**Kick-off: radio-controlled car that folds into a robot**

Our racers sell to children of eight and up, but the range has nothing that changes shape. Shops want a car that rears up into a robot on its four wheels at the press of a handset button, and drives and steers in both forms. The robot must read as a figure with head, arms and legs. As it rises, its face should come into view and its shoulders broaden, with no hand touching it.

**Targets**
- Volume: 50,000 a year.
- Ex-works cost: 14 euros, tools apart.
- Flat, it fits a carton of 550 x 280 x 200 mm. Standing, it is 240 to 320 mm tall.
- Mass: at most 1.5 kg.
- Speed: at least 1 m/s on hard floors and short carpet.
- Change of form: within 5 s.
- It turns round within a 2 m hallway, also when flat.
- At a run it crosses 10 mm door sills.
- Play time: 30 minutes a charge.

**Abuse**
- A child leans on it with 150 N, on the head when it stands or on the back when it is flat.
- A child twists or pulls an arm, or blocks the change. Nothing may break.
- Nothing that a hand can grip comes off under a 90 N pull.

**Interfaces**
- Our 4.8 V, 700 mAh NiMH pack, 52 x 58 x 15 mm with lead and XT30 plug, charged outside the toy. Reaching it must need a tool, as the toy standards ask.
- Our 2.4 GHz handset.

Use is indoors and dry.

**Who makes it**
We are a mid-sized toy maker with our own assembly lines. Our usual suppliers cover sheet metal, castings, machining, wire and tube work, plastics and rubber, printing, electronics and fasteners.

**Design reasoning**

**What decides the design**

The 150 N lean is over ten times the toy's weight. It must not reach small gear teeth. The cost aim rules out a motor for every joint. Steering in both forms means that the front wheel module must stay upright while the body behind it folds.

**1. A chain of five links**

The simplest folding car is two rigid halves with one hinge. Shortening its wheelbase from 275 to 170 mm would tilt each half by acos(85/137.5) = 52°. The steering pivots would lean as far, so it could not steer.

I put a torso, a fold arm and a rear link between the front and rear modules. The torso rises 58° and carries the shoulders from 88 to 228 mm above the floor. Fold arm and rear link, 56 and 58 mm between pivots, become a leg with a knee. Five flat links time the joints. The front module stays level within the play of their eyes. The rear one, which does not steer, dips about 9° at its nose when flat.

**2. One motor, and a crank that rests on dead centre**

Separate motors would need more gearboxes, drivers and position sensing. One size 260 motor turns a crank of 11.2 mm throw by half a turn for each change. Both forms lie at its dead centres.

- A lean on the head reaches the crank rod as an estimated 470 N. At right angles to the crank, this would be 470 x 0.0112 = 5.3 N m. Should the crank stop 4° off dead centre, it is under 0.4 N m.
- The rod is glass-filled nylon. Its eye is the weakest section: 470 / ((11.6 - 5.7) x 3) = 27 MPa. The 5.5 mm pegs that it turns on see more: 470 x 1.75 = 820 N mm on 16 mm³, or 51 MPa.
- The reduction is 24 x 40/12 x 36/12 x 40/12 = 800. The motor can give an estimated 1.35 N m at the crank, and lifting needs about 0.65. A spring-loaded face clutch slips at about 1.1 N m, to spare the teeth in a blocked change. The last pair then sees 1.1 / 0.016 = 69 N, or about 37 MPa at the tooth roots; whether moist nylon bears that is to be worked out.
- The last gear pair has module 0.8. At 0.6 with the same tooth counts, tooth stress would be (0.8/0.6)² = 1.8 times as high.
- A cam presses one small switch in each form. No encoder is needed.

In flat form the torso's rear edge rests on a 32 mm wide saddle on the rear module, which takes a push from above.

The clutch may spare the teeth, but not a finger on that saddle, or between fold arm and battery box as the toy rises: at 1.1 N m the crank loads its rod with 1.1 / 0.0112 = 98 N in mid-stroke, and harder near dead centre, where these gaps close. Before release, the force on a trapped finger must be limited to a harmless level both ways, and measured. The model does not have this limit yet: it still has only the clutch. Both gaps need a guard or a part that yields.

**3. Head and arms follow the fold**

A rod from the fold arm turns the shoulder shaft, so the arms stay level. Another tips the head back 32° against the torso and uncovers a blue visor. Cams in the shoulder rings push each arm out 15 mm, and a spring draws it back.

Each arm is driven through a toothed dog held by a spring of about 30 N. It clicks round at an estimated 0.6 N m, or 0.6/0.136 = 4.4 N at the fist.

A hand can put three long rods in compression. The longest is 98 mm between eyes. In acetal, 6 x 3 mm, it would buckle at about 38 N. Steel strip, 6 x 1.52 mm, holds about 380 N, so this one and the arm rod are stamped. The head rod, 80 mm of 6 x 3 mm glass-filled nylon, buckles at about 125 N. A 150 N lean on the brow, over 18 mm ahead of the neck, exceeds that, so it needs steel too.

**4. A steered front and a driven rear axle**

Skid steering would save the steering gear. On a 275 mm wheelbase with 12 N of weight and friction of 0.8, turning on the spot needs 0.8 x 12 x 0.1375 = 1.3 N m. Over a 0.2 m track that is about 0.31 N m of wheel torque a side. One drive motor gives 0.18 N m.

*Drive.* A second 260 motor drives the rear axle through 39/11 x 36/12 x 38/12 = 33.7. At 267 rpm, 95 mm tyres run at 1.3 m/s. There is no differential, for cost; the tightest turn asks an estimated half of the peak torque.

The axle is 5 mm hexagon steel. Its bushes sit at the ends of long cones, beside the wheels. With 78 N on a wheel, half of the 150 N lean and its share of the weight, 26 mm of overhang gives 156 MPa. Bushes in the housing's side walls would leave 69 mm and about 410 MPa, close to yield.

*Steering.* A size 130 motor, an 8:60 gear pair and a rack turn the wheels 25° and 22.7°. A spring returns the rack to the middle. This gives left, straight and right, without the cost of a proportional servo.

- The motor pushes the rack with 0.021 / 0.0025 = 8.4 N.
- The spring gives 4 N in the middle and 5 N at full lock.
- Drag is estimated at 3 N. That leaves 1 N for centring and 0.4 N at full lock, which is too thin to rest on an estimate. Drag must be measured, and motor and spring strengthened to suit.

*Tyres.* The pack hangs lowest. With 95 mm tyres, its door screw clears the floor by 15 mm. With 80 mm tyres it would clear 7.5 mm and catch a 10 mm sill.

**5. Supply and wiring**

One board carries radio, controller and three motor bridges. Fold and drive never run together, so the worst draw is 2.2 + 1.0 = 3.2 A, behind a 3.5 A resettable fuse. The controller cuts the fold or drive motor if it stays overloaded. Leads to the rear cross the fold and the knee on their axes and loop in the rear link, which gives slack for the heel.

**6. Materials and processes at 50,000 a year**

- **Shells, covers and rims:** injection-moulded ABS, mostly with 1.8 mm walls and 1° of draft. Most bodies split down the middle, so that gears, pins and wires can be laid into one half. Colour is moulded in, which saves painting.
- **Fold arm, crank and loaded levers:** glass-filled nylon.
- **Front wing:** polypropylene, which bends in a crash.
- **Gears:** acetal and nylon, alternating at most meshes. The middle drive pair and the steering rack run acetal on acetal.
- **Tyres:** TPE. Their 69.2 mm bead stretches about 10% over the 76 mm rim.
- **Visor, lenses and lamp tips:** polycarbonate.
- **Metal:** headed wheel and foot pins, drawn hexagon shafts, sawn tube spacers, a turned brass worm and coiled springs.
- **Bought:** motors, pack, switches, lamps, dowel pins and screws.

**Order of assembly**

1. Close the fold gearbox, then fit its switches and crank.
2. Close the rear module over motor, gears, axle and lamps; add the wing.
3. Lay board, shoulder shaft and right fold arm in the right torso shell. Add the right rear link from outside, then rear module and head.
4. Plug in the leads of the rear module, head and gearbox, then lower the gearbox over their sockets.
5. Add the left fold arm and the pack. Close the left shell, battery door and rear link; screw on the chest.
6. Build the front module. Join it to the torso with the foot pin, and to its levelling link with a second pin.
7. Stack the arms on the shaft, screw on their armour, and press on the wheels.

**Service**

One captive screw opens the battery door. The pack drops out in flat form.

**Check against the brief**

| Target | Verdict |
|---|---|
| 50,000 a year | The processes suit it, but 68 moulded designs make a large tool set; line capacity is to be worked out |
| 14 euros | Not costed. One fold motor, no encoders, spring-centred steering and no painting serve it |
| Carton | Met: 104 + 275 + 73 = 452 mm long, 250 wide, about 173 high |
| Standing height | Met: 275 mm |
| 1.5 kg | To be weighed: estimates run from 1.2 to nearly 1.4 kg |
| 1 m/s | 1.3 m/s by calculation; to be tested on carpet |
| Change in 5 s | 3 s by calculation; to be tested |
| 2 m hallway | By geometry the wing sweeps about 1.65 m when flat; to be tested, as the solid rear axle pushes the car wide |
| 10 mm sill | 15 mm of clearance; climbing to be tested |
| 30 minutes | At 9,000 of 12,000 rpm the motor draws about 0.55 A: 0.7/0.55 = 1.3 h before other loads; to be tested |
| Face and shoulders | Met: 32° of tip, 15 mm a side |
| 150 N lean | Crank rod calculated. The head rod needs steel. The rear link is a weak spot: 84 N on the rear axle, 40 mm behind the heel, is balanced by levelling links only 7 mm from it, so the rear link carries 84 + 84 x 40/7 = 560 N. Flat, the lever is the same. Stress in the link and in the heel links' ABS pegs must be calculated, then the whole load path is to be tested |
| Twisted arm, blocked change | Detent and clutch provided; slip torques to be tested. A sideways 90 N at the fist bypasses the detent: on the 5 mm shaft alone, 90 x 136 / 13 = 940 MPa, past yield. How far the shoulder ring relieves it must be settled before release |
| 90 N pull | To be tested, above all on glued trim and pressed wheels |
| Pack, tool access, handset | Pack and tool access met: the bay is 52.7 x 58.8 x 15.4 mm, behind one screw; radio range to be tested |

**Trade-offs I accept**

- The solid rear axle scrubs in turns.
- Play in the links lets each wheel module pitch by a few degrees.
- Nothing is sealed, so the toy stays indoors.

design.py (build123d, millimetres) builds the pieces and their assembly, and ends with product, the parts list, where each made piece names the folder of its shop programs. Its other words: bodies: what moves as one, the first standing still; joins: how the copies of a body hold; joints: a tree, each at 0 in the pose drawn; stops: copies that meet at the end of a range; loops: pins that close a linkage; couples: gears, screws, belts and cables; followers: pushed along until they touch; rolls: how it runs on the floor; springs: their two ends; cables: drawn only; order: each copy with the way it comes from, and how far; show: about six seconds of the product at work; along: threaded on before the wire is fixed; window: a spring in windows of both bodies; yearly: how many are made in a year; spec: the ratings, loads, sizes and flows of such a product; drives: what moves each axis. Part 1 of 4:

FILE: design.py
"""Folding radio-controlled robot racer, standing in robot form. x forward from the front axle, y to its left, z up."""
import math
from functools import cache

from build123d import *


# ---------------------------------------------------------------- moulding
WALL, DRAFT, PIN_DRAFT = 1.8, 1.0, 0.6
PILOT, PILOT_DEPTH, CLEAR, POST, WELL, WELL_FLOOR = 2.0, 8, 2.9, 5.4, 5.6, 1.8  # bosses for 2.6 mm tapping screws
PEG, EYE_BORE, EYE, ROD_WIDTH, ROD_THICK, PEG_CORE, PEG_PILOT = 5.5, 5.7, 9.2, 6.0, 3.0, 2.8, 1.85  # pivots of the rods, for 2.3 mm screws
FILLED_PILOT, FILLED_PEG_PILOT = 2.25, 2.0  # glass-filled nylon wants wider pilots
STRIP = 1.52  # the steel of the two long rods that a hand can put in compression
HINGE_PIN, GEAR_PIN, HEX, PLAY = 4.0, 2.0, 5.0, 0.25  # steel pins, hexagon bar across flats, running clearance
LAND, PRESS, GLUE_GAP = 3, 0.06, 0.1  # a moulded seat's straight length, its interference on steel (a knurl adds 0.15), its play if glued or slid in
LEAD = 0.4  # lead-in chamfer of pegs, trunnions and bores
CORNER, ROOT = WALL / 2, 0.6  # inside radii between the walls of a shell, and at the roots of ribs and bosses
SHUT_DRAFT, GATE_SINK = 3, 0.6  # the lean of an edge along which cavity and core shut; how far a gate lies under a face that seats or runs
LEFT, RIGHT = 1, -1
SIDES = (RIGHT, LEFT)

# ---------------------------------------------------------------- skeleton; angles are nose up
TYRE_D, TYRE_W, RIM_D, BEAD_D, BEAD_STRETCH = 95, 48, 76, 71, 1.8
AXLE_Z = TYRE_D / 2
WHEELBASE, FRONT_HALF, REAR_HALF = 170, 120, 125
KINGPIN_Y, STEER_ARM, STEER_ARM_IN, STEER_LOCK = 66, 14, 3, 25  # the steering arms point inward, so that the inner wheel turns further
FOOT = (-23, 60)  # the torso's pivot on the front module; the torso is drawn as it lies in car form
FOLD, SHOULDER = (-124, 55), (-204, 88)
FOLD_ARM, REAR_LINK = 56, 58
TORSO_RISE, FOLD_ARM_RISE, LINK_LEAN, HEAD_TIP, ARM_SLIDE = 58, 40, 6, 32, 15
FOLD_SWING, KNEE_SWING, HEEL_SWING, OVERRUN = 81, 65, 79, 1

# Pegs of the levelling links and rods, each from its own link's pivot
FRONT_LINK_PEGS = ((-10.5, -6.5), (-11.5, -12.5))  # fold arm, front module
KNEE_LINK_PEGS = ((-10.5, 2.5), (12.5, 4))  # torso, rear link
HEEL_LINK_PEGS = ((3, -10.5), (6, -7))  # fold arm, rear module
ARM_ROD_PEGS = ((12.5, 1.5), (12.5, 11.5))  # fold arm, shoulder lever
HEAD_ROD_PEGS = ((9, 0.5), (19.5, 10.5))  # fold arm, head
CRANK_ROD_PEG, CRANK, CRANK_THROW = (-10, -14), (-82, 56.5), 11.2
ROD_Y, KNEE_LINK_Y = 21, 29.5  # inner faces of the two layers of rods


def polar(origin, radius, angle):
    return (origin[0] + radius * math.cos(math.radians(angle)), origin[1] + radius * math.sin(math.radians(angle)))


def plus(a, b):
    return (a[0] + b[0], a[1] + b[1])


def bearing(a, b):
    return math.degrees(math.atan2(b[1] - a[1], b[0] - a[0]))


def frame(at, angle=0, y=0):
    return Pos(at[0], y, at[1]) * Rot(0, -angle, 0)


def seen(place, point):
    """Where a point (x, z) of a link lies in the product."""
    spot = (place * Pos(point[0], 0, point[1])).position
    return (spot.X, spot.Z)


IN_FRONT = Location()
IN_TORSO = frame(FOOT, -TORSO_RISE) * Pos(-FOOT[0], 0, -FOOT[1])
IN_FOLD_ARM = frame(seen(IN_TORSO, FOLD), FOLD_ARM_RISE)
KNEE = (-FOLD_ARM, 0)
IN_LINK = frame(seen(IN_FOLD_ARM, KNEE), -LINK_LEAN)
LINK_FOOT = (0, -REAR_LINK)
IN_REAR = Pos(-WHEELBASE, 0, 0)
HEEL = plus(seen(IN_LINK, LINK_FOOT), (WHEELBASE, 0))
IN_ARM = frame(seen(IN_TORSO, SHOULDER))
IN_HEAD = frame(seen(IN_TORSO, SHOULDER), HEAD_TIP - TORSO_RISE)

# ---------------------------------------------------------------- gearing
FINE_MODULE, MODULE, COARSE_MODULE, BACKLASH = 0.5, 0.6, 0.8, 0.12
SMALL, WIDE_WHEEL, MID_WHEEL, AXLE_WHEEL, WORM_WHEEL, CRANK_WHEEL = 12, 40, 36, 38, 24, 40
STEER_PINION, STEER_WHEEL, RACK_PINION, DRIVE_PINION, DRIVE_WHEEL, SHIFT = 8, 60, 10, 11, 39, 0.5  # these pinions' profiles are shifted out, and their wheels' in
SMALL_SHIFT = 0.3  # likewise for the SMALL pinions and their wheels, so that these pinions have no undercut
TIP_LIMIT, ROOT_RISE = 1.3, 0.4  # in modules: the largest addendum, and how high a round root runs up the flanks
WORM_D, WORM_LENGTH, WORM_BORE = 7.0, 10, 2.0


def centres(a, b, module=MODULE):
    return module * (a + b) / 2


AXLE = (0, AXLE_Z)
DRIVE_SECOND = polar(AXLE, centres(SMALL, AXLE_WHEEL), 217)
DRIVE_FIRST = polar(DRIVE_SECOND, centres(SMALL, MID_WHEEL), 127)
DRIVE_MOTOR = polar(DRIVE_FIRST, centres(DRIVE_PINION, DRIVE_WHEEL), 207)
FOLD_THIRD = polar(CRANK, centres(SMALL, CRANK_WHEEL, COARSE_MODULE), 135)
FOLD_SECOND = polar(FOLD_THIRD, centres(SMALL, MID_WHEEL), 130)
FOLD_CLUTCH = polar(FOLD_SECOND, centres(SMALL, WIDE_WHEEL), 170)
FOLD_MOTOR = (-131, FOLD_CLUTCH[1] + (MODULE * WORM_WHEEL + WORM_D) / 2)  # the middle of its front face
STEER_GEAR, STEER_GATE = (0, FOOT[1]), (3.6, 0)  # y, z; the gate's place on the gear's hub
STEER_MOTOR = polar(STEER_GEAR, centres(STEER_PINION, STEER_WHEEL, FINE_MODULE), 242)
STEER_MOTOR_X, DRIVE_MOTOR_Y = -3.5, -1
MOTOR_260 = dict(d=24, length=27, boss=6, shaft=14)
MOTOR_130 = dict(d=20, length=25, boss=6, shaft=9.5, flats=15)

# ---------------------------------------------------------------- sketches and features
ADD, CUT, KEEP = Mode.ADD, Mode.SUBTRACT, Mode.INTERSECT


def across(axis, level):
    """The sketch plane square to an axis: x takes (y, z), y takes (x, z), z takes (x, y)."""
    return {"x": Plane((level, 0, 0), (0, 1, 0), (1, 0, 0)), "y": Plane((0, level, 0), (1, 0, 0), (0, -1, 0)), "z": Plane((0, 0, level), (1, 0, 0), (0, 0, 1))}[axis]


def outline(*corners):
    """A sketch through corners (u, v) or (u, v, radius). Like every sketch here, it can be drawn inset."""
    def sketch(inset=0.0):
        points = [Vector(c[0], c[1]) for c in corners]
        sense = math.copysign(1, sum(a.cross(b).Z for a, b in zip(points, points[1:] + points[:1])))
        stops = []
        for k, corner in enumerate(corners):
            a, b = (points[k] - points[k - 1]).normalized(), (points[(k + 1) % len(points)] - points[k]).normalized()
            at = points[k] + Vector(-a.Y - b.Y, a.X + b.X) * (sense * inset / (1 + a.dot(b)))
            if len(corner) == 2:
                stops.append([at])
                continue
            radius = max(corner[2] - inset * math.copysign(1, sense * a.cross(b).Z), 0.3)
            half = math.radians(a.get_angle(b)) / 2
            stops.append([at - a * radius * math.tan(half), at + (b - a).normalized() * radius * (1 / math.cos(half) - 1), at + b * radius * math.tan(half)])
        return joined(stops)
    return sketch


def joined(stops):
    edges = []
    for stop, following in zip(stops, stops[1:] + stops[:1]):
        edges += [Edge.make_three_point_arc(*stop)] if len(stop) == 3 else []
        edges.append(Edge.make_line(stop[-1], following[0]))
    return Face(Wire(edges))


def belt(*circles):
    """A sketch drawn tight round circles (u, v, radius), listed anticlockwise."""
    def sketch(inset=0.0):
        leave = [bearing(a, b) - math.degrees(math.acos((a[2] - b[2]) / math.dist(a[:2], b[:2]))) for a, b in zip(circles, circles[1:] + circles[:1])]
        return joined([[Vector(polar(c, c[2] - inset, leave[k - 1] + f * ((leave[k] - leave[k - 1]) % 360))) for f in (0, 0.5, 1)] for k, c in enumerate(circles)])
    return sketch


def disc(at, d):
    return lambda inset=0.0: Face(Wire.make_circle(d / 2 - inset, Plane((at[0], at[1], 0))))


def box(u0, u1, v0, v1, *radius):
    return outline((u0, v0, *radius), (u1, v0, *radius), (u1, v1, *radius), (u0, v1, *radius))


def hexagon(flats, at=(0, 0)):
    return outline(*[polar(at, flats / math.sqrt(3), 60 * k) for k in range(6)])


def sided(corners, side):
    return outline(*[(c[0], side * c[1], *c[2:]) for c in corners])


def symmetric(*half):
    """A plan (x, y) from its left half."""
    return outline(*half, *[(c[0], -c[1], *c[2:]) for c in reversed(half) if c[1]])


def moved(corners, to=(0, 0), angle=0):
    return [(*polar(to, math.hypot(c[0], c[1]), bearing((0, 0), c) + angle), *c[2:]) for c in corners]


def pad(sketches, axis, start, end, draft=DRAFT, inset=0.0, edge=0.0, mode=ADD):
    """Extrudes sketches along an axis. They shrink toward the end by the draft; edge chamfers that end."""
    depth, slope = abs(end - start), math.tan(math.radians(draft))
    levels = [(start, inset), (end, inset + slope * depth + edge)]
    if edge:
        levels.insert(1, (end - math.copysign(edge, end - start), inset + slope * (depth - edge)))
    sketches = sketches if isinstance(sketches, list) else [sketches]
    add([Solid.make_loft([across(axis, level) * sketch(by).outer_wire() for level, by in levels], ruled=True) for sketch in sketches], mode=mode)


def slab(sketches, axis, start, end, inset=0.0, mode=ADD):
    """Extrudes without draft: across the pull of the mould, or no deeper than a wall."""
    way = {"x": Vector(1, 0, 0), "y": Vector(0, 1, 0), "z": Vector(0, 0, 1)}[axis] * (end - start)
    sketches = sketches if isinstance(sketches, list) else [sketches]
    add([Solid.extrude(across(axis, start) * sketch(inset), way) for sketch in sketches], mode=mode)


def pocket(sketches, axis, mouth, floor, draft=DRAFT, inset=0.0, radius=CORNER):
    """Cuts a drafted hollow whose floor runs into its sides with a radius."""
    for sketch in sketches if isinstance(sketches, list) else [sketches]:
        with BuildPart(mode=Mode.PRIVATE) as hollow:
            pad(sketch, axis, mouth, floor, draft, inset)
            fillet(hollow.edges().filter_by(lambda edge: across(axis, floor).contains(edge @ 0.5, 1e-4)), radius)
        add(hollow.part, mode=CUT)


def notch(sketches, axis, seam, floor):
    """Cuts openings out of a shell's rim. Their edges lean more than its walls, as the mould shuts along them."""
    pad(sketches, axis, seam, floor, SHUT_DRAFT, inset=abs(floor - seam) * (math.tan(math.radians(DRAFT)) - math.tan(math.radians(SHUT_DRAFT))), mode=CUT)


def round_corners(piece, where, radius=CORNER, hollow=False):
    """Fillets the sharp inside corners whose middle lies where it is asked; on a hollow that is still to be cut, these are its outer edges."""
    first, corners = {}, []
    for face in piece.faces():
        for edge in face.edges().filter_by(lambda edge: edge.length > 0.01 and where(edge @ 0.5)):
            normal = face.normal_at(edge @ 0.5)
            if edge in first and normal.cross(first[edge]).dot(edge % 0.5) * (1 if hollow else -1) > 0.5:
                corners.append(edge)
            first[edge] = normal
    fillet(corners, radius)


def around(places, floor):
    """Picks the roots of the bosses that stand on a floor square to y."""
    return lambda at: abs(at.Y - floor) < 0.01 and any(math.dist(place, (at.X, at.Z)) < 6 for place in places)


def boss(places, d, axis, root, tip, mode=ADD, draft=PIN_DRAFT, edge=0.0):
    """Round bosses, d at the tip and drafted toward the root; cut, they are cored wells, d at the floor."""
    grown = d + 2 * abs(tip - root) * math.tan(math.radians(draft))
    pad([disc(at, grown) for at in places], axis, root, tip, draft, edge=edge, mode=mode)


def bores(places, d, axis, start, end):
    """Straight holes, which are short or lie in the parting."""
    slab([disc(at, d) for at in places], axis, start, end, mode=CUT)


def holes(places, d, axis, mouth, floor):
    boss(places, d, axis, mouth, floor, CUT)


def lead_in(places, d, axis, mouth, inward):
    """Chamfers the mouths of bores; inward is the sense in which they run."""
    pad([disc(at, d + 2 * LEAD) for at in places], axis, mouth, mouth + inward * 1.5 * LEAD, 45, mode=CUT)


def pilots(places, axis, mouth, floor, d=PILOT):
    pad([disc(at, d) for at in places], axis, mouth, floor, PIN_DRAFT, mode=CUT)


def fitted(sketches, axis, root, tip, mode=ADD):
    """A peg, or cut a seat, that is drafted from its root and ends in a straight land."""
    land = tip + math.copysign(LAND, root - tip)
    with BuildPart(mode=Mode.PRIVATE) as pegs:
        pad(sketches, axis, root, land, PIN_DRAFT, inset=-abs(land - root) * math.tan(math.radians(PIN_DRAFT)))
        slab(sketches, axis, land, tip)
    add(pegs.part, mode=mode)


def screw_posts(places, axis, root, tip, pilot=PILOT):
    """A tall post is cored from behind as well."""
    back, tall = math.copysign(1, root - tip), abs(tip - root) > 18
    boss(places, POST, axis, root, tip)
    pilots(places, axis, tip, tip + back * 10 if tall else root - back * 0.8, pilot)
    if tall:
        holes(places, 2.8, axis, root + back * 3, tip + back * 10)


def screw_wells(places, axis, face, foot, spigot=1.2, draft=PIN_DRAFT):
    """Tubes from an outer face down to the posts that they centre on; the screw's head sits on their floor."""
    out = math.copysign(1, face - foot)
    boss(places, WELL + 2.8, axis, face - out * 0.9, foot - out * spigot, ADD, draft)
    with BuildPart(mode=Mode.PRIVATE) as wells:
        boss(places, WELL, axis, face + out * 8, foot + out * WELL_FLOOR, ADD, draft)
        slab([disc(at, CLEAR) for at in places], axis, foot + out * 2, foot - out)
        if spigot:
            slab([disc(at, POST + 0.3) for at in places], axis, foot, foot - out * 2)
    add(wells.part, mode=CUT)


def ties(places, side, face, meet, pilot=PILOT, draft=PIN_DRAFT):
    """What screws two shells together from the left."""
    if side == LEFT:
        screw_wells(places, "y", face, meet, draft=draft)
    else:
        screw_posts(places, "y", 1 - face, meet, pilot)


def rod_peg(at, root, seat, pilot, d=PEG_PILOT, rod=ROD_THICK):
    """A shouldered peg along y for a rod's eye, with a pilot hole for its screw or a core."""
    out = math.copysign(1, seat - root)
    tip = seat + out * (rod + 2 * PLAY)
    boss([at], PEG + 2, "y", root, seat)
    boss([at], PEG, "y", seat, tip, edge=LEAD)
    pilots([at], "y", tip, tip - out * pilot, d)


def webs(sketches, shell, side, face, foot=0):
    """Ties bosses to the wall that they stand close to, so that the mould needs no thin steel there."""
    with BuildPart(mode=Mode.PRIVATE) as web:
        pad(sketches, "y", side * (face - 1), side * foot, PIN_DRAFT)
        pad(shell, "y", 0, side * face, inset=WALL / 2, mode=KEEP)
    add(web.part)


def turned(*corners, axis="z", mode=ADD):
    """Revolves a section (radius, height) about z, or (radius, y) about y."""
    face = outline(*corners)()
    revolve(Plane.XZ * face if axis == "z" else face, Axis.Z if axis == "z" else Axis.Y, mode=mode)


def facet(corners, down):
    return Solid.extrude(Face(Wire.make_polygon(corners)), Vector(0, 0, -down))


def ridge(corners, base, inset=0.0):
    """A drafted block from base up to the plane of its corners (x, y, z)."""
    a, b, c = [Vector(corner) for corner in corners[:3]]
    normal, top = (b - a).cross(c - a), max(corner[2] for corner in corners) + 2
    with BuildPart() as block:
        pad(outline(*[corner[:2] for corner in corners]), "z", base, top, inset=inset - (top - base) * math.tan(math.radians(DRAFT)))
        split(bisect_by=Plane(a - Vector(0, 0, 1.1 * inset), z_dir=normal * normal.Z), keep=Keep.BOTTOM)
    return block.part


def vault(rows, base):
    """A loft along x through full, round-topped sections (x, y, half width, top). Its flanks and ends lean in."""
    sections = []
    for k, (x, y, half, top) in enumerate(rows):
        crown = base + (top - base) * 4 / 3
        lean = math.copysign(0.03, rows[-1][0] - rows[0][0]) * (crown - base) * ((k == 0) - (k == len(rows) - 1))
        feet = [Vector(x, y - half, base), Vector(x, y + half, base)]
        sections.append(Wire([Edge.make_bezier(feet[0], (x + lean, y - 0.88 * half, crown), (x + lean, y + 0.88 * half, crown), feet[1]), Edge.make_line(feet[1], feet[0])]))
    return Solid.make_loft(sections)


def teeth(count, module=MODULE, shift=0):
    """An involute spur gear of 20 degrees with round roots, and a tooth on +u. Teeth that are shifted far out are shortened, to keep a land."""
    pitch, pressure = module * count / 2, math.radians(20)
    base, root, tip = pitch * math.cos(pressure), pitch + (shift - 1.25) * module, pitch + min(1 + shift, TIP_LIMIT) * module

    def half(radius):
        roll = math.acos(min(base / radius, 1))
        return math.degrees(module * (math.pi / 2 + 2 * shift * math.tan(pressure) - BACKLASH) / (2 * pitch) + math.tan(pressure) - pressure - math.tan(roll) + roll)

    def sketch(inset=0.0):
        low, step = max(base, root + ROOT_RISE * module), 360 / count
        flank = [(r, half(r)) for r in (low, (2 * low + tip) / 3, tip)]
        tooth = [[(r, -a) for r, a in flank], [(tip, -half(tip)), (tip, half(tip))], flank[::-1], [(low, half(low)), (root, step / 2), (low, step - half(low))]]
        runs = [[polar((0, 0), r, k * step + a) for r, a in run] for k in range(count) for run in tooth]
        return Face(Wire([Edge.make_three_point_arc(*run) if len(run) == 3 else Edge.make_line(*run) for run in runs]))
    return sketch


ORIGIN = (0, 0)

# ================================================================ wheels
SPOKES, RIM_FLANGE, FLANK, HUB_END, HUB_SEAT, GROOVES, GROOVE_PITCH = 5, 2.2, 0.6, 46.6, 35, 6, 6.4
KNURL, SPIGOT_D = 10, 4.0  # length of the knurls on the headed pins and on the rear axle's spigots
STUB_PIN = dict(d=5, length=40, head_d=8, head_h=1.6)  # its knurl lies under the middle of the tyre
FOOT_PIN = dict(d=HINGE_PIN, length=78, head_d=7, head_h=1.5)
KNUCKLE_HALF, KNUCKLE_HUB = 7, 4.7  # half its length along the stub pin, and half its height
STUB_Y = KINGPIN_Y - KNUCKLE_HALF - 0.2


@cache
def make_tyre():
    crown, bead, edge = TYRE_D / 2, (BEAD_D - BEAD_STRETCH) / 2, TYRE_W / 2
    seat = edge - RIM_FLANGE
    half = [(crown, 6, 150), (crown - 1.3, edge, 4), (39.6, edge), (RIM_D / 2 + 0.3, edge - 1), (RIM_D / 2 + 0.2, seat), (bead, seat), (bead, seat - 2.2), (39.5, seat - 2.2), (40.5, edge - 2.1), (crown - 3.4, edge - 2.6, 2.5), (crown - 2.2, 6, 150)]
    with BuildPart() as tyre:
        turned(*half, *[(c[0], -c[1], *c[2:]) for c in reversed(half)])
        for k in range(GROOVES):
            z = (k - (GROOVES - 1) / 2) * GROOVE_PITCH
            floor = crown - 0.7 - 0.07 * max(abs(z) - 5, 0)
            turned((floor, z - 0.35), (crown + 1, z - 1.1), (crown + 1, z + 1.1), (floor, z + 0.35), mode=CUT)
    return tyre.part


RIM_BACK = [(BEAD_D / 2 - 1.2, -TYRE_W), (BEAD_D / 2 - 1.7, -11.4, 1), (19.6, -10.9, 12), (11.2, -16.4), (0, -16.4)]


@cache
def spoked_rim():
    lip, bead = RIM_D / 2, BEAD_D / 2
    face = [(0, -11), (5.6, -11, 0.8), (6.6, -13.5), (10.5, -13.5, 4), (19, -8, 14), (31, -8.5, 1), (33, -2), (34.6, -1.6), (35.2, 0)]
    channel = [(lip - 0.05, 0, 0.9), (lip, FLANK - RIM_FLANGE), (bead, -RIM_FLANGE), (bead, RIM_FLANGE - TYRE_W), (lip, RIM_FLANGE - TYRE_W - FLANK), (lip - 0.05, -TYRE_W, 0.9)]
    window = [(13.6, 3.3), (30.2, 4.4, 0.6), (26.6, 14.8, 0.6), (13.2, 4.9)]  # between a thin and a broad spoke
    slot = [(13, -0.9), (30.4, -2.2, 0.6), (30.4, 2.2, 0.6), (13, 0.9)]  # between a pair of thin spokes
    with BuildPart() as rim:
        turned(*face, *channel, *RIM_BACK)
        turned((2.4, -10), (2.6, -11.4), (3.4, -11.4), (3.6, -10), mode=CUT)
        openings = (window, slot, [(c[0], -c[1], *c[2:]) for c in window])
        pad([outline(*moved(o, angle=360 * k / SPOKES)) for k in range(SPOKES) for o in openings], "z", -5, -18, inset=-0.1, mode=CUT)
    return rim.part


@cache
def make_rim(driven):
    with BuildPart(mode=Mode.PRIVATE) as gusset:  # behind a broad spoke
        pad(box(3.8, 11, -0.9, 0.9), "z", -16, -38, PIN_DRAFT)
        slab(outline((3, -15), (10.8, -15), (10.6, -17), (4, -37.5), (3, -37.5)), "y", -2, 2, mode=KEEP)
    with BuildPart() as rim:
        add(spoked_rim())
        boss([ORIGIN], 9 if driven else 10.5, "z", -16, -HUB_END)
        add([gusset.part.rotate(Axis.Z, 360 * (k + 0.5) / SPOKES) for k in range(SPOKES)])
        if driven:  # turned by the axle's hexagon, and held on by the knurled spigot beyond it
            d, seat = SPIGOT_D, KNURL - HUB_SEAT
            pad(hexagon(HEX + GLUE_GAP), "z", -HUB_END, -HUB_SEAT, 0.5, inset=-0.08, mode=CUT)
        else:
            d, seat = STUB_PIN["d"], STUB_Y + STUB_PIN["length"] - FRONT_HALF
            holes([ORIGIN], d + 0.05, "z", -HUB_END, seat - KNURL)
        bores([ORIGIN], d - PRESS, "z", -HUB_END, seat)
        pilots([ORIGIN], "z", seat, -13.5, 3.6)
        pad(disc(ORIGIN, 6.4), "z", -HUB_END, 0.8 - HUB_END, 45, mode=CUT)
    return rim.part


@cache
def make_headed_pin(d, length, head_d, head_h):
    r = d / 2
    with BuildPart() as pin:
        turned((0, head_h), (head_d / 2, head_h, 0.5), (head_d / 2, 0, 0.3), (r, 0, 0.15), (r, 0.6 - length), (r - 0.35, -length), (0, -length))
    return pin.part


# ================================================================ front module
NOSE_HALF, NOSE_FRONT, NOSE_FLOOR, SPLIT_Z = 20, 32, 30, FOOT[1]
NOSE_TOP = [(NOSE_FRONT - 1, 68), (19, 75.5), (-38, 86)]
WISHBONE = [(2, 15), (28, 15), (27, 42), (4.5, 69), (0, 71.5, 4), (-5.5, 68, 3), (-5, 62), (2, 49)]
WISHBONE_POST, NOSE_POST, NOSE_POST_Z, WING_SCREW = (10, 54), (-34, 10), 52, (9, 11)
COVER_PEGS = [(x, side * 10) for x in (-18, 7) for side in SIDES]
RACK_Z, RACK_THICK, RACK_X, RACK_TEETH = 52.5, 3, (8, 14), 11
RACK_TRAVEL = STEER_ARM * math.sin(math.radians(STEER_LOCK)) - STEER_ARM_IN * (1 - math.cos(math.radians(STEER_LOCK)))
OUTER_LOCK = math.degrees(math.atan2(STEER_ARM_IN, STEER_ARM) + math.asin((RACK_TRAVEL - STEER_ARM_IN) / math.hypot(STEER_ARM, STEER_ARM_IN)))
STEER_TURN = math.degrees(RACK_TRAVEL / (FINE_MODULE * RACK_PINION / 2))
CENTRING = dict(wire=0.5, outer=7, coils=13, free=43, fitted=20, x=19.5)
PEG_D, LINK_PIN = 3, (-23, 10)  # the pegs that locate glued covers; where the front link's pin starts, and its length
WISHBONE_THICK, STEER_PIN = 3, (-2.6, 32)  # where the gear's pin starts, and its length


@cache
def make_front_lower():
    ends, side_view = (-60, NOSE_FRONT + 0.3, -NOSE_HALF - 0.3, NOSE_HALF + 0.3), outline((40, 70), (40, NOSE_FLOOR), (-40.2, NOSE_FLOOR, 6), (-49, 45), (-56.4, 70))
    posts = [(WISHBONE_POST[0], side * WISHBONE_POST[1]) for side in SIDES]
    kingpins = [(0, side * KINGPIN_Y) for side in SIDES]
    floor, reach, (motor_y, motor_z) = NOSE_FLOOR + 1, CENTRING["fitted"] / 2, STEER_MOTOR
    with BuildPart(mode=Mode.PRIVATE) as room:
        pad(box(*ends), "z", SPLIT_Z, floor, PIN_DRAFT, inset=2)
        slab(side_view, "y", -30, 30, inset=WALL, mode=KEEP)
    with BuildPart() as tub:
        pad(box(*ends, 2), "z", NOSE_FLOOR, SPLIT_Z, PIN_DRAFT)
        slab(side_view, "y", -30, 30, mode=KEEP)
        slab([sided(WISHBONE, side) for side in SIDES], "z", NOSE_FLOOR, NOSE_FLOOR + WISHBONE_THICK)
        pad([sided([(25, 19), (26.8, 19), (25.8, 41.5), (4, 67.5), (2.6, 66.4), (24, 40.8)], side) for side in SIDES], "z", NOSE_FLOOR + 2, 39)
        round_corners(tub, lambda at: at.Z < NOSE_FLOOR + 4 and at.X < (25.7 if abs(at.Y) < 41 else 13.9))  # the wishbones' roots, and behind their flanges
        add(room.part, mode=CUT)
        # Cradle of the steering motor, seats of the gear's pin, the centring spring and the foot pin
        pad([box(STEER_MOTOR_X - 0.1, STEER_MOTOR_X + 2.4, -19, 19), box(26.4, 31, -3, 3), box(-2.6, 1.4, -2.2, 2.2)], "z", floor, SPLIT_Z, PIN_DRAFT)
        pad(box(-10.9, -9.1, -19, 4), "z", floor, 48, PIN_DRAFT)
        pad([box(15.5, 23.5, side * (reach - 0.2), side * (reach + 2)) for side in SIDES], "z", floor, RACK_Z - PLAY, PIN_DRAFT)
        pad(box(18.6, 20.4, -reach - 1, reach + 1), "z", floor, RACK_Z + RACK_THICK / 2 - CENTRING["outer"] / 2 - 0.1, PIN_DRAFT)
        pad([box(FOOT[0] - 4, FOOT[0] + 4, side * 15.8, side * 19) for side in SIDES], "z", floor, SPLIT_Z, PIN_DRAFT)
        pad(box(-22.9, -21.1, -19, 4), "z", floor, 48, PIN_DRAFT)
        round_corners(tub, lambda at: abs(at.Y) < NOSE_HALF - 1 and (at.Z < 47.5 or at.X < -45))
        boss(kingpins, 9.2, "z", floor, AXLE_Z - KNUCKLE_HUB - PLAY)
        holes(kingpins, EYE_BORE - 0.1, "z", AXLE_Z, NOSE_FLOOR)
        screw_posts(posts, "z", floor, NOSE_POST_Z)
        screw_wells([NOSE_POST], "z", NOSE_FLOOR, NOSE_POST_Z)  # from below, as the nose cover lies over it
        wing_posts = [(WING_SCREW[0], side * WING_SCREW[1]) for side in SIDES]
        boss(wing_posts, POST, "z", floor, 38)
        pilots(wing_posts, "z", NOSE_FLOOR, 38)
        pad(box(-32.8, -30.9, -19, -3), "z", floor, 48, PIN_DRAFT)
        pad(box(-29, STEER_MOTOR_X + 0.2, motor_y - 7.8, motor_y + 7.8), "z", SPLIT_Z, motor_z - MOTOR_130["d"] / 2, 0.5, mode=CUT)
        slab(outline((motor_y - 3.5, 61), (motor_y - 3.05, motor_z - 3.05, 3), (motor_y + 3.05, motor_z - 3.05, 3), (motor_y + 3.5, 61)), "x", -4, 0, mode=CUT)
        bores([STEER_GEAR], GEAR_PIN + 0.05, "x", STEER_PIN[0] - 0.1, sum(STEER_PIN) + 0.1)
        slab(outline((RACK_X[0] - 0.5, 61), (RACK_X[0] - PLAY, RACK_Z - 0.1), (RACK_X[1] + PLAY, RACK_Z - 0.1), (RACK_X[1] + 0.5, 61)), "y", -22, 22, mode=CUT)
        bores([FOOT], HINGE_PIN + PLAY, "y", -22, 22)
        bores([(FOOT[0] - 9, SPLIT_Z)], 3.4, "y", -22, -15)  # way for the motor's leads
        link_pin = plus(FOOT, FRONT_LINK_PEGS[1])
        pad(box(link_pin[0] - 3.6, link_pin[0] + 3.6, -19, sum(LINK_PIN)), "z", floor, link_pin[1] + 3.6, PIN_DRAFT)
        holes([(link_pin[0], -16.5)], 3, "z", NOSE_FLOOR, link_pin[1] - 4)
        bores([link_pin], HINGE_PIN - PRESS, "y", -ROD_Y, sum(LINK_PIN) + 0.1)
    return tub.part


def nose_body(inset):
    with BuildPart() as body:
        pad(box(-60, NOSE_FRONT, -NOSE_HALF, NOSE_HALF, *([] if inset else [1.7])), "z", SPLIT_Z, 90, inset=inset)
        slab(outline((NOSE_FRONT + 4, 50), *NOSE_TOP, (-48, 76), (-56.9, 50)), "y", -30, 30, inset=inset, mode=KEEP)
    return body.part


@cache
def make_front_upper():
    posts = [(WISHBONE_POST[0], side * WISHBONE_POST[1]) for side in SIDES]
    top, reach, over_rack = SPLIT_Z + WISHBONE_THICK, CENTRING["fitted"] / 2, RACK_Z + RACK_THICK + PLAY
    with BuildPart() as lid:
        # Ribs that hold down the motor, the gear's pin and the spring
        pad([box(-2.6 - 1, -0.9, -19, 19), box(26.4, 31, -3, 3), box(12.6, 14.8, -19, 19)], "z", 84, SPLIT_Z, PIN_DRAFT)
        pad([box(x - 1.1, x + 1.1, -13.5, 1) for x in (-10, -28)], "z", 88, STEER_MOTOR[1] + MOTOR_130["d"] / 2, PIN_DRAFT)
        pad([box(14, 23.5, side * (reach - 0.2), side * (reach + 2)) for side in SIDES], "z", 78, over_rack, PIN_DRAFT)
        pad([box(18.6, 20.4, side * 3, side * (reach + 1)) for side in SIDES], "z", 78, RACK_Z + RACK_THICK / 2 + CENTRING["outer"] / 2 + 0.1, PIN_DRAFT)
        pad([box(FOOT[0] - 4, FOOT[0] + 4, side * 15.8, side * 19) for side in SIDES], "z", 88, SPLIT_Z, PIN_DRAFT)
        slab(outline((NOSE_FRONT + 4, 50), *NOSE_TOP, (-48, 76), (-56.9, 50)), "y", -30, 30, inset=0.9, mode=KEEP)
        add(nose_body(0).cut(nose_body(WALL)))
        by_spring = lambda at: 15 < at.X < 25 and abs(at.Y) < reach + 3
        round_corners(lid, lambda at: at.Z > SPLIT_Z + 1 and not by_spring(at))
        round_corners(lid, lambda at: SPLIT_Z + 1 < at.Z < 70 and by_spring(at), ROOT)
        boss([NOSE_POST], POST, "z", nose_level(NOSE_POST[0]) - WALL / 2, NOSE_POST_Z)
        slab([sided([(2, 19), (28, 19), *WISHBONE[2:]], side) for side in SIDES], "z", SPLIT_Z, top)
        round_corners(lid, lambda at: abs(at.Y) > NOSE_HALF - 1 and at.Z > top - 0.1, ROOT)
        pad([sided([(26.1, 20.6), (27.9, 20.6), (26.9, 41.9), (7.5, 65), (6.1, 63.9), (25.1, 41.2)], side) for side in SIDES], "z", SPLIT_Z, 52)
        for x in (9, 14, 19):
            slab([outline((side * 19, top - 0.5), (side * 26, top - 0.5), (side * 19, top + 3.2)) for side in SIDES], "x", x - 0.7, x + 0.7)
        slab([box(RACK_X[0], RACK_X[1], side * 18.3, side * NOSE_HALF) for side in SIDES], "z", SPLIT_Z, SPLIT_Z - 3)
        screw_wells(posts, "z", top, NOSE_POST_Z)
        pilots([NOSE_POST], "z", NOSE_POST_Z, NOSE_POST_Z + 10)
        holes([NOSE_POST], 2.8, "z", 90, NOSE_POST_Z + 10)
        bores([(0, side * KINGPIN_Y) for side in SIDES], EYE_BORE, "z", SPLIT_Z, top)
        bores(COVER_PEGS, PEG_D + GLUE_GAP, "z", 70, 90)
        bores([STEER_GEAR], GEAR_PIN + 0.05, "x", STEER_PIN[0] - 0.1, sum(STEER_PIN) + 0.1)
        bores([FOOT], HINGE_PIN + PLAY, "y", -22, 22)
        bores([(FOOT[0] - 9, SPLIT_Z)], 3.4, "y", -22, -15)
        slab([nose_rib(x, 3, 0.6, 2.6) for x in range(-35, 13, 6)], "y", -2, 2)  # the ribbed strip in the cover's slot
    return lid.part


def nose_level(x):
    (x0, z0), (x1, z1) = NOSE_TOP[1:]
    return z0 + (z1 - z0) * (x - x0) / (x1 - x0)


def nose_rib(x, length, sunk, high, above=0.0):
    return outline(*[(u, nose_level(u) + above + v) for u, v in ((x - length / 2, -sunk), (x + length / 2, -sunk), (x + length / 2 - 0.3, high), (x - length / 2 + 0.3, high))])


@cache
def make_nose_cover():
    high, rear = 4.2, NOSE_TOP[2][0]
    plan = symmetric((rear + 0.5, 12), (rear + 6, 17.5), (24, 17.5), (NOSE_FRONT - 1.2, 14.5))

    def band(rise):
        return outline(*[(x, z + rise) for x, z in NOSE_TOP], (rear, 60), (NOSE_TOP[0][0], 60))

    with BuildPart(mode=Mode.PRIVATE) as room:
        pad([sided([(rear + 3, 4.4), (rear + 3, 11.5), (rear + 7, 15.5), (23.5, 15.5), (28.5, 13), (28.5, 4.4)], side) for side in SIDES], "z", 66, 92)
        slab(band(high - WALL), "y", -20, 20, mode=KEEP)
    with BuildPart() as cover:
        pad(plan, "z", 66, 92)
        slab(band(high), "y", -20, 20, mode=KEEP)
        (x0, z0), (x1, z1) = NOSE_TOP[:2]
        for plan in ([(19.4, 8.5), (23, 8.5), (26.5, 5), (26.5, -5), (23, -8.5), (19.4, -8.5)], *[[(20.5, side * 13.2), (20.5, side * 15.4), (29.6, side * 11), (29.6, side * 8.8)] for side in SIDES]):  # the chevron on its front
            add(ridge([(x, y, z0 + (z1 - z0) * (x - x0) / (x1 - x0) + high + 0.6) for x, y in plan], 66))
        add(room.part, mode=CUT)
        slab(band(0), "y", -20, 20, mode=CUT)
        pad(box(rear - 2, 15, -2.8, 2.8, 1), "z", 92, 72, mode=CUT)
        for side in SIDES:
            slab([nose_rib(x, 3.4, 0.5, 0.7, high) for x in range(-29, 18, 6)], "y", side * 7, side * 13)
        for x, y in COVER_PEGS:
            fitted(disc((x, y), PEG_D), "z", nose_level(x) + high - 1, nose_level(x) - 2.6)
    return cover.part


WING_PANELS = [  # the left half's facets
    [(32.3, 0, 42), (32.3, 23, 44), (90, 33, 28.5)], [(32.3, 0, 42), (90, 33, 28.5), (90, 0, 28.5)], [(32.3, 23, 44), (89, 61, 30), (90, 33, 28.5)],
    [(32.3, 23, 44), (54, 60, 33), (89, 61, 30)], [(54, 60, 33), (59, 67, 34), (89, 61, 30)], [(59, 67, 34), (104, 77, 28.5), (89, 61, 30)],
    [(89, 61, 30), (104, 77, 28.5), (90, 33, 28.5)], [(59, 67, 34), (67, 96, 40), (93, 104, 35)], [(59, 67, 34), (93, 104, 35), (104, 77, 28.5)]]
WING_RIDGES = [  # the shoulder of the nose, two strakes, the end plate and its two gussets
    [(38, 20, 44.3), (82, 29, 32.6), (82, 8, 32.4), (38, 12, 44.2)],
    [(60.3, 68.3, 35.8), (101, 76.6, 30.4), (101, 75, 30.3), (60, 66.5, 35.6)], [(42, 30.2, 43), (85.3, 59.3, 31.2), (86, 58.3, 31.3), (43, 29, 43.1)],
    [(66, 94, 49.6), (95, 102.6, 43), (94, 106, 43.2), (65, 97.5, 49.8)], [(74.4, 88, 36.2), (75.6, 88, 36.2), (75.6, 97, 41.5), (74.4, 97, 41.5)], [(82.4, 90.5, 34.6), (83.6, 90.5, 34.6), (83.6, 99.5, 40), (82.4, 99.5, 40)]]
WING_PLAN = symmetric((32.3, 23), (54, 60), (59, 67), (67, 96), (93, 104), (104, 77), (90, 33))
WING_THICK, WING_TONGUE, WING_UPRIGHT = 2.6, 2.4, (22.6, 42)  # the upright's half width and top


def wing_facets(lift, down):
    return [facet([(x, side * y, z + lift) for x, y, z in panel], down) for side in SIDES for panel in WING_PANELS]


def wing_nose(inset, rise=0):
    with BuildPart() as nose:
        pad(symmetric((NOSE_FRONT + 0.3, 20.5), (87, 11.5, 7)), "z", 20, 64, 2, inset=inset)
        slab(outline((20, 10), (20, 64), (48, 56.5, 60), (72, 43, 60), (92, 28), (92, 10)), "y", -25, 25, inset=-rise or inset, mode=KEEP)
    return nose.part


@cache
def make_front_wing():
    with BuildPart() as wing:
        add(wing_facets(0, 10))
        add(wing_nose(0))
        add(wing_nose(2.4, rise=0.5))  # a raised panel, which leaves a rim round the nose
        for side in SIDES:
            add([ridge([(x, side * y, z) for x, y, z in corners], 26) for corners in WING_RIDGES])
        pad(WING_PLAN, "z", 24, 66, PIN_DRAFT, mode=KEEP)
        add(wing_facets(-WING_THICK, 30), mode=CUT)
        add(wing_nose(2), mode=CUT)
        # Tongue under the housing, with its upright and two gussets
        with BuildPart(mode=Mode.PRIVATE) as upright:
            slab(outline((NOSE_FRONT + 0.3, 27.6), (NOSE_FRONT + 4, 27.6), (60, 34), (60, 35), (NOSE_FRONT + 0.45, 41.8)), "y", -25, 25)
            pad(box(20, 70, -WING_UPRIGHT[0], WING_UPRIGHT[0]), "z", WING_UPRIGHT[1], 27, SHUT_DRAFT, mode=KEEP)
            pad(box(NOSE_FRONT + 2.4, 80, -20.4, 20.4), "z", 27, 43, mode=CUT)
        add(upright.part)
        slab(box(4, NOSE_FRONT + 1.5, -15.5, 15.5, 1), "z", NOSE_FLOOR - WING_TONGUE, NOSE_FLOOR)
        bores([(WING_SCREW[0], side * WING_SCREW[1]) for side in SIDES], CLEAR, "z", 20, NOSE_FLOOR)
    return wing.part


@cache
def make_knuckle(side):
    hub, tie = box(-KNUCKLE_HUB, KNUCKLE_HUB, 0.4 - KNUCKLE_HALF, KNUCKLE_HALF - 0.4, 1), (-STEER_ARM, -side * STEER_ARM_IN)
    under_wishbone, under_rack = SPLIT_Z - AXLE_Z - PLAY, RACK_Z - AXLE_Z - PLAY
    with BuildPart() as knuckle:
        pad(hub, "z", 0, KNUCKLE_HUB)
        pad(hub, "z", 0, -KNUCKLE_HUB)
        slab(disc(ORIGIN, 7.4), "y", -KNUCKLE_HALF, KNUCKLE_HALF)
        slab(belt((-2, 0, 3.4), (*tie, 4)), "z", 0, 3)
        boss([ORIGIN], PEG - 0.1, "z", -4, -11, edge=LEAD)
        holes([ORIGIN], 1.8, "z", -11, -KNUCKLE_HUB - 1.5)
        for at, seat, high in ((ORIGIN, under_wishbone, WISHBONE_THICK + 2 * PLAY), (tie, under_rack, RACK_THICK + 2 * PLAY)):
            boss([at], 7.2, "z", 2, seat)
            boss([at], PEG, "z", seat, seat + high, edge=LEAD)
        pilots([ORIGIN], "z", under_wishbone + WISHBONE_THICK + 2 * PLAY, KNUCKLE_HUB + 0.2, PEG_PILOT)
        pilots([tie], "z", under_rack + RACK_THICK + 2 * PLAY, 0, PEG_PILOT)
        holes([ORIGIN], STUB_PIN["d"] + 0.2, "y", KNUCKLE_HALF, -KNUCKLE_HALF)
    return knuckle.part


@cache
def make_steering_rack():
    (rear, front), top, pitch = RACK_X, RACK_Z + RACK_THICK, math.pi * FINE_MODULE
    line, stop = STEER_GEAR[1] - FINE_MODULE * (RACK_PINION / 2 + SHIFT), NOSE_HALF - WALL + 0.05 - RACK_TRAVEL
    root, tip, tie_y = line - 1.25 * FINE_MODULE, line + FINE_MODULE, KINGPIN_Y - STEER_ARM_IN
    slot = (-math.hypot(STEER_ARM, STEER_ARM_IN), seen(frame(ORIGIN, STEER_LOCK), (-STEER_ARM, -STEER_ARM_IN))[0])  # how far back and forward a knuckle's peg swings
    with BuildPart() as rack:
        slab(symmetric((25, stop), (front, stop), (front, 32), (2, 48, 4), (-6.8, 56, 4), (-6.8, tie_y + 5.3, 5), (-19.6, tie_y + 5.3, 5), (-19.6, 55, 4), (-5, 48), (-5, 44), (rear, 27)), "z", RACK_Z, top)
        flank = lambda z: pitch / 4 - BACKLASH * FINE_MODULE / 2 + (line - z) * math.tan(math.radians(20))
        comb = [((k - RACK_TEETH // 2) * pitch + way * flank(z), z) for k in range(RACK_TEETH) for way, z in ((-1, root), (-1, tip), (1, tip), (1, root))]
        slab(outline((comb[0][0] - 0.4, top), *comb[1:-1], (comb[-1][0] + 0.4, top)), "x", rear + 0.4, front - 1.6)
        half = CENTRING["outer"] / 2 + 0.2
        slab(box(CENTRING["x"] - half, CENTRING["x"] + half, -CENTRING["fitted"] / 2, CENTRING["fitted"] / 2), "z", RACK_Z, top, mode=CUT)
        slab([belt(*[(x, side * tie_y, EYE_BORE / 2) for x in slot]) for side in SIDES], "z", RACK_Z, top, mode=CUT)
    return rack.part


# ================================================================ torso
TORSO_HALF, FORK_GAP, RING_Y, RING_WELL_Y, COLLAR_Y, CAP_D, CAP_Y = 40, 20.8, (35, 49), 32, 54, 41, 45
TORSO_TOP = [(-57, 76), (-72, 77), (-107, 83), (-150, 86), (-180, 102)]
# In car form the torso takes up the play of the links, and its rear edge rests on the rear housing's saddle, which also takes a push from above
TORSO_SIDE = [(-8, 71, 6), *TORSO_TOP, (-196, 102), (-196, 59), (-172, 59), (-158, 48), (-144, 32, 12), (-120, 28), (-103, 28), (-103, 22), (-99, 17), (-46.1, 17, 1), (-45.6, 34), (-10, 36, 8)]
# The shell's hollow lies inside this outline, and the pack's bay under it; on the left a wall closes the fork
TORSO_ROOM = [*TORSO_SIDE[:-6], (-101, 28), (-101, 35.3), (-48, 35.3), (-44, 34.1), TORSO_SIDE[-1]]
BAY_ROOM = [(-101.2, 35.8, 1.3), (-101.2, 23.2), (-98, 19.1), (-47.7, 19.1, 1.3), (-47.7, 35.8, 1.3)]
FORK_WALL = [(-50.5, 35), (-58, 48), (-59.5, 60), (-58, 70), (-54.5, 77), (-56.5, 77), (-59.8, 70.3), (-61.3, 60), (-59.7, 47.4), (-52.5, 35)]
RING = moved([(-33.5, -27.3, 2), (-33.5, 15, 3), (-17, 33, 8), (6, 34, 14), (22, 24, 14), (31, 6, 14), (30, -12, 14), (14, -27.3, 10)], SHOULDER)
RING_HOLE = (SHOULDER[0] - 24, 42, SHOULDER[1] + 19.5)
TORSO_TIES, TIE_Y = [plus(SHOULDER, (-18.5, -20.5)), (-168, 68)], -22
CHEST_SCREW, TONGUE_SCREW, CHEST_SEAT, TONGUE_SEAT = (-150, 30), (-75, 0), 85, 85.5
BATTERY, BATTERY_AT, BAY = (52, 58, 15), (-74.5, 20.1), (-100.8, -48.1)  # a stock flat pack of four AA cells, with its tabs and sleeve
DOOR_Z, DOOR_Y, DOOR_SCREW, DOOR_TONGUES = 17, (-34.4, 36.8), (BATTERY_AT[0], 33.2), (-83, -66)  # it hooks over a ledge on the right, and has one captive screw on the left
DOOR_REBATE = [y + math.copysign(0.2, y) for y in DOOR_Y]
DOOR_SEAT, BATTERY_RIBS, INSERT, RETAINER = DOOR_Z + 2.2, (-90, -59), (3.5, 4), (5, 0.5)  # M2.5 heat-set insert and retaining washer: diameter, length
BATTERY_PLUG, BATTERY_PLUG_AT = (20.5, 5.2, 10.2), (BATTERY_AT[0], -32.2, 30.1)  # XT30, mated; it lies beside the pack and comes out with it
BOARD, BOARD_CORNER, BOARD_AT, BOARD_Y, BOARD_CLEAR, BOARD_HOLES = (68, 28, 1.6), 1.5, (-69.5, 53), -34, 2.3, [(-30.5, 0), (30.5, 0)]
# No two sockets are alike. The last two lie ahead of the gearbox, and the steering's is reached through the open fork. Place along the board, series and poles
PLUGS = {"head": (-27.4, "PH", 4), "rear": (-14.9, "XH", 4), "gearbox": (0, "XH", 5), "switch": (12.8, "PH", 3), "steering": (25.4, "PH", 2)}
PLUG_ROW, PLUG_SERIES = -9.5, {"PH": (2, 6), "XH": (2.5, 7)}  # pitch and height
PACK_PADS, PACK_PITCH = (-26, 11.2), 4.6  # where the battery's lead is soldered through the board
SWITCH_AT, SWITCH_HOLES, SWITCH_Y = (-80, 51), 15, 34.2  # slide switch with the mounting of an SS12F15
TRUNNION, FOLD_SHOULDER, KNEE_SHOULDER, BUSH_D, BUSH_LENGTH, BUSH_FLANGE = 7, 32.7, 30.8, 8, 5, 1.2
BARREL_D, BARREL_END, CAM_RADII, CAM_CREST, CAM_RIB = 40, 49.8, (14.6, 17), 35, 3  # the crest's angle from the middle of the ramp
PRONG_Y, PRONG_Z, PRONG_PEG, PRONG_PEG_END, CASE_HALF = 21, -16, -29.4, 29.4, 14
CASE_FOOT, CASE_KEY, CASE_KEY_Y = (CRANK[0] - 2, CRANK[0] + 2), (-95.5, -90.5), 17.2  # where the gearbox hands the crank rod's pull to the shells


def shoulder_cam(side, angle):
    """One of the two cams in a ring's well. The arm's rib lies near its crest in robot form; its back is a ramp too, for an arm that is clicked round by hand."""
    inner, outer = CAM_RADII
    half = math.radians(TORSO_RISE / 2)
    slope = ARM_SLIDE / ((inner + outer) * math.sin(half))
    middle = BARREL_END + CAM_RIB / 2 - outer * math.sin(half) * slope - CAM_RIB / 2 * math.hypot(1, slope * math.cos(half))
    with BuildPart() as cam:
        pad(disc(ORIGIN, 2 * outer + 0.4), "y", side * (RING_WELL_Y - 1), side * COLLAR_Y, PIN_DRAFT)
        pad(disc(ORIGIN, 2 * inner), "y", side * COLLAR_Y, side * (RING_WELL_Y - 1), PIN_DRAFT, mode=CUT)
        for turn, way in ((0, 1), (2 * CAM_CREST, -1)):
            rise = Vector(polar(ORIGIN, slope * way, turn + 90))
            split(bisect_by=Plane((0, side * middle, 0), z_dir=(-rise.X, side, -rise.Y)), keep=Keep.BOTTOM)
    return frame(SHOULDER, angle + TORSO_RISE / 2) * cam.part

def torso_openings(side):
    """What is cut out of a shell's rim, each by its outline at its deepest. The edges lean, as the mould shuts along them."""
    def opening(sketch, depth, within=None):
        with BuildPart(mode=Mode.PRIVATE) as cut:
            pad(sketch, "y", 0, side * depth, SHUT_DRAFT, inset=-depth * math.tan(math.radians(SHUT_DRAFT)))
            if within:
                pad(within, "y", side * 24, side * TORSO_HALF, 0.5, mode=KEEP)
        return cut.part

    (x, z), chest_x = SHOULDER, CHEST_SCREW[0]
    return [opening(outline((-43.8, 33.5), (-46.2, 37.6), (-54.6, 72), (-54.6, 90), (5, 90), (5, 25), (-43.8, 25)), FORK_GAP),  # the fork round the front module
            opening(outline((-104.2, 28), (-104.2, 44), (-140, 44), (-164, 63), (-172.4, 63), (-172.4, 15), (-112, 15)), 37.5),  # for the fold arm
            opening(box(x - 40, x + 31.2, z + 2.6, z + 40), RING_Y[0]),  # for the head
            # For the prong's key; under the chest cover for the gearbox, its key and the cover's screws
            opening(box(x - 38, x - 28, z + PRONG_Z - 2, z + PRONG_Z + 2), PRONG_Y + 4.2),
            opening(box(-181.5, -102.5, 76.5, 110), 25.2), opening(box(-106, -79.8, 72.3, 95), CASE_HALF + 0.5),
            opening(box(CASE_KEY[0] - 0.1, CASE_KEY[1] + 0.1, 76, 84), CASE_KEY_Y + 0.2),
            opening(box(chest_x - 5.3, chest_x + 5.3, 80, 95), CHEST_SCREW[1] + 5.2, within=box(chest_x - 9, chest_x + 9, CHEST_SEAT - 0.2, 100)),
            *([opening(box(-82, TONGUE_SCREW[0] + 3.2, 73, 90), 3.1)] if side == LEFT else [])]
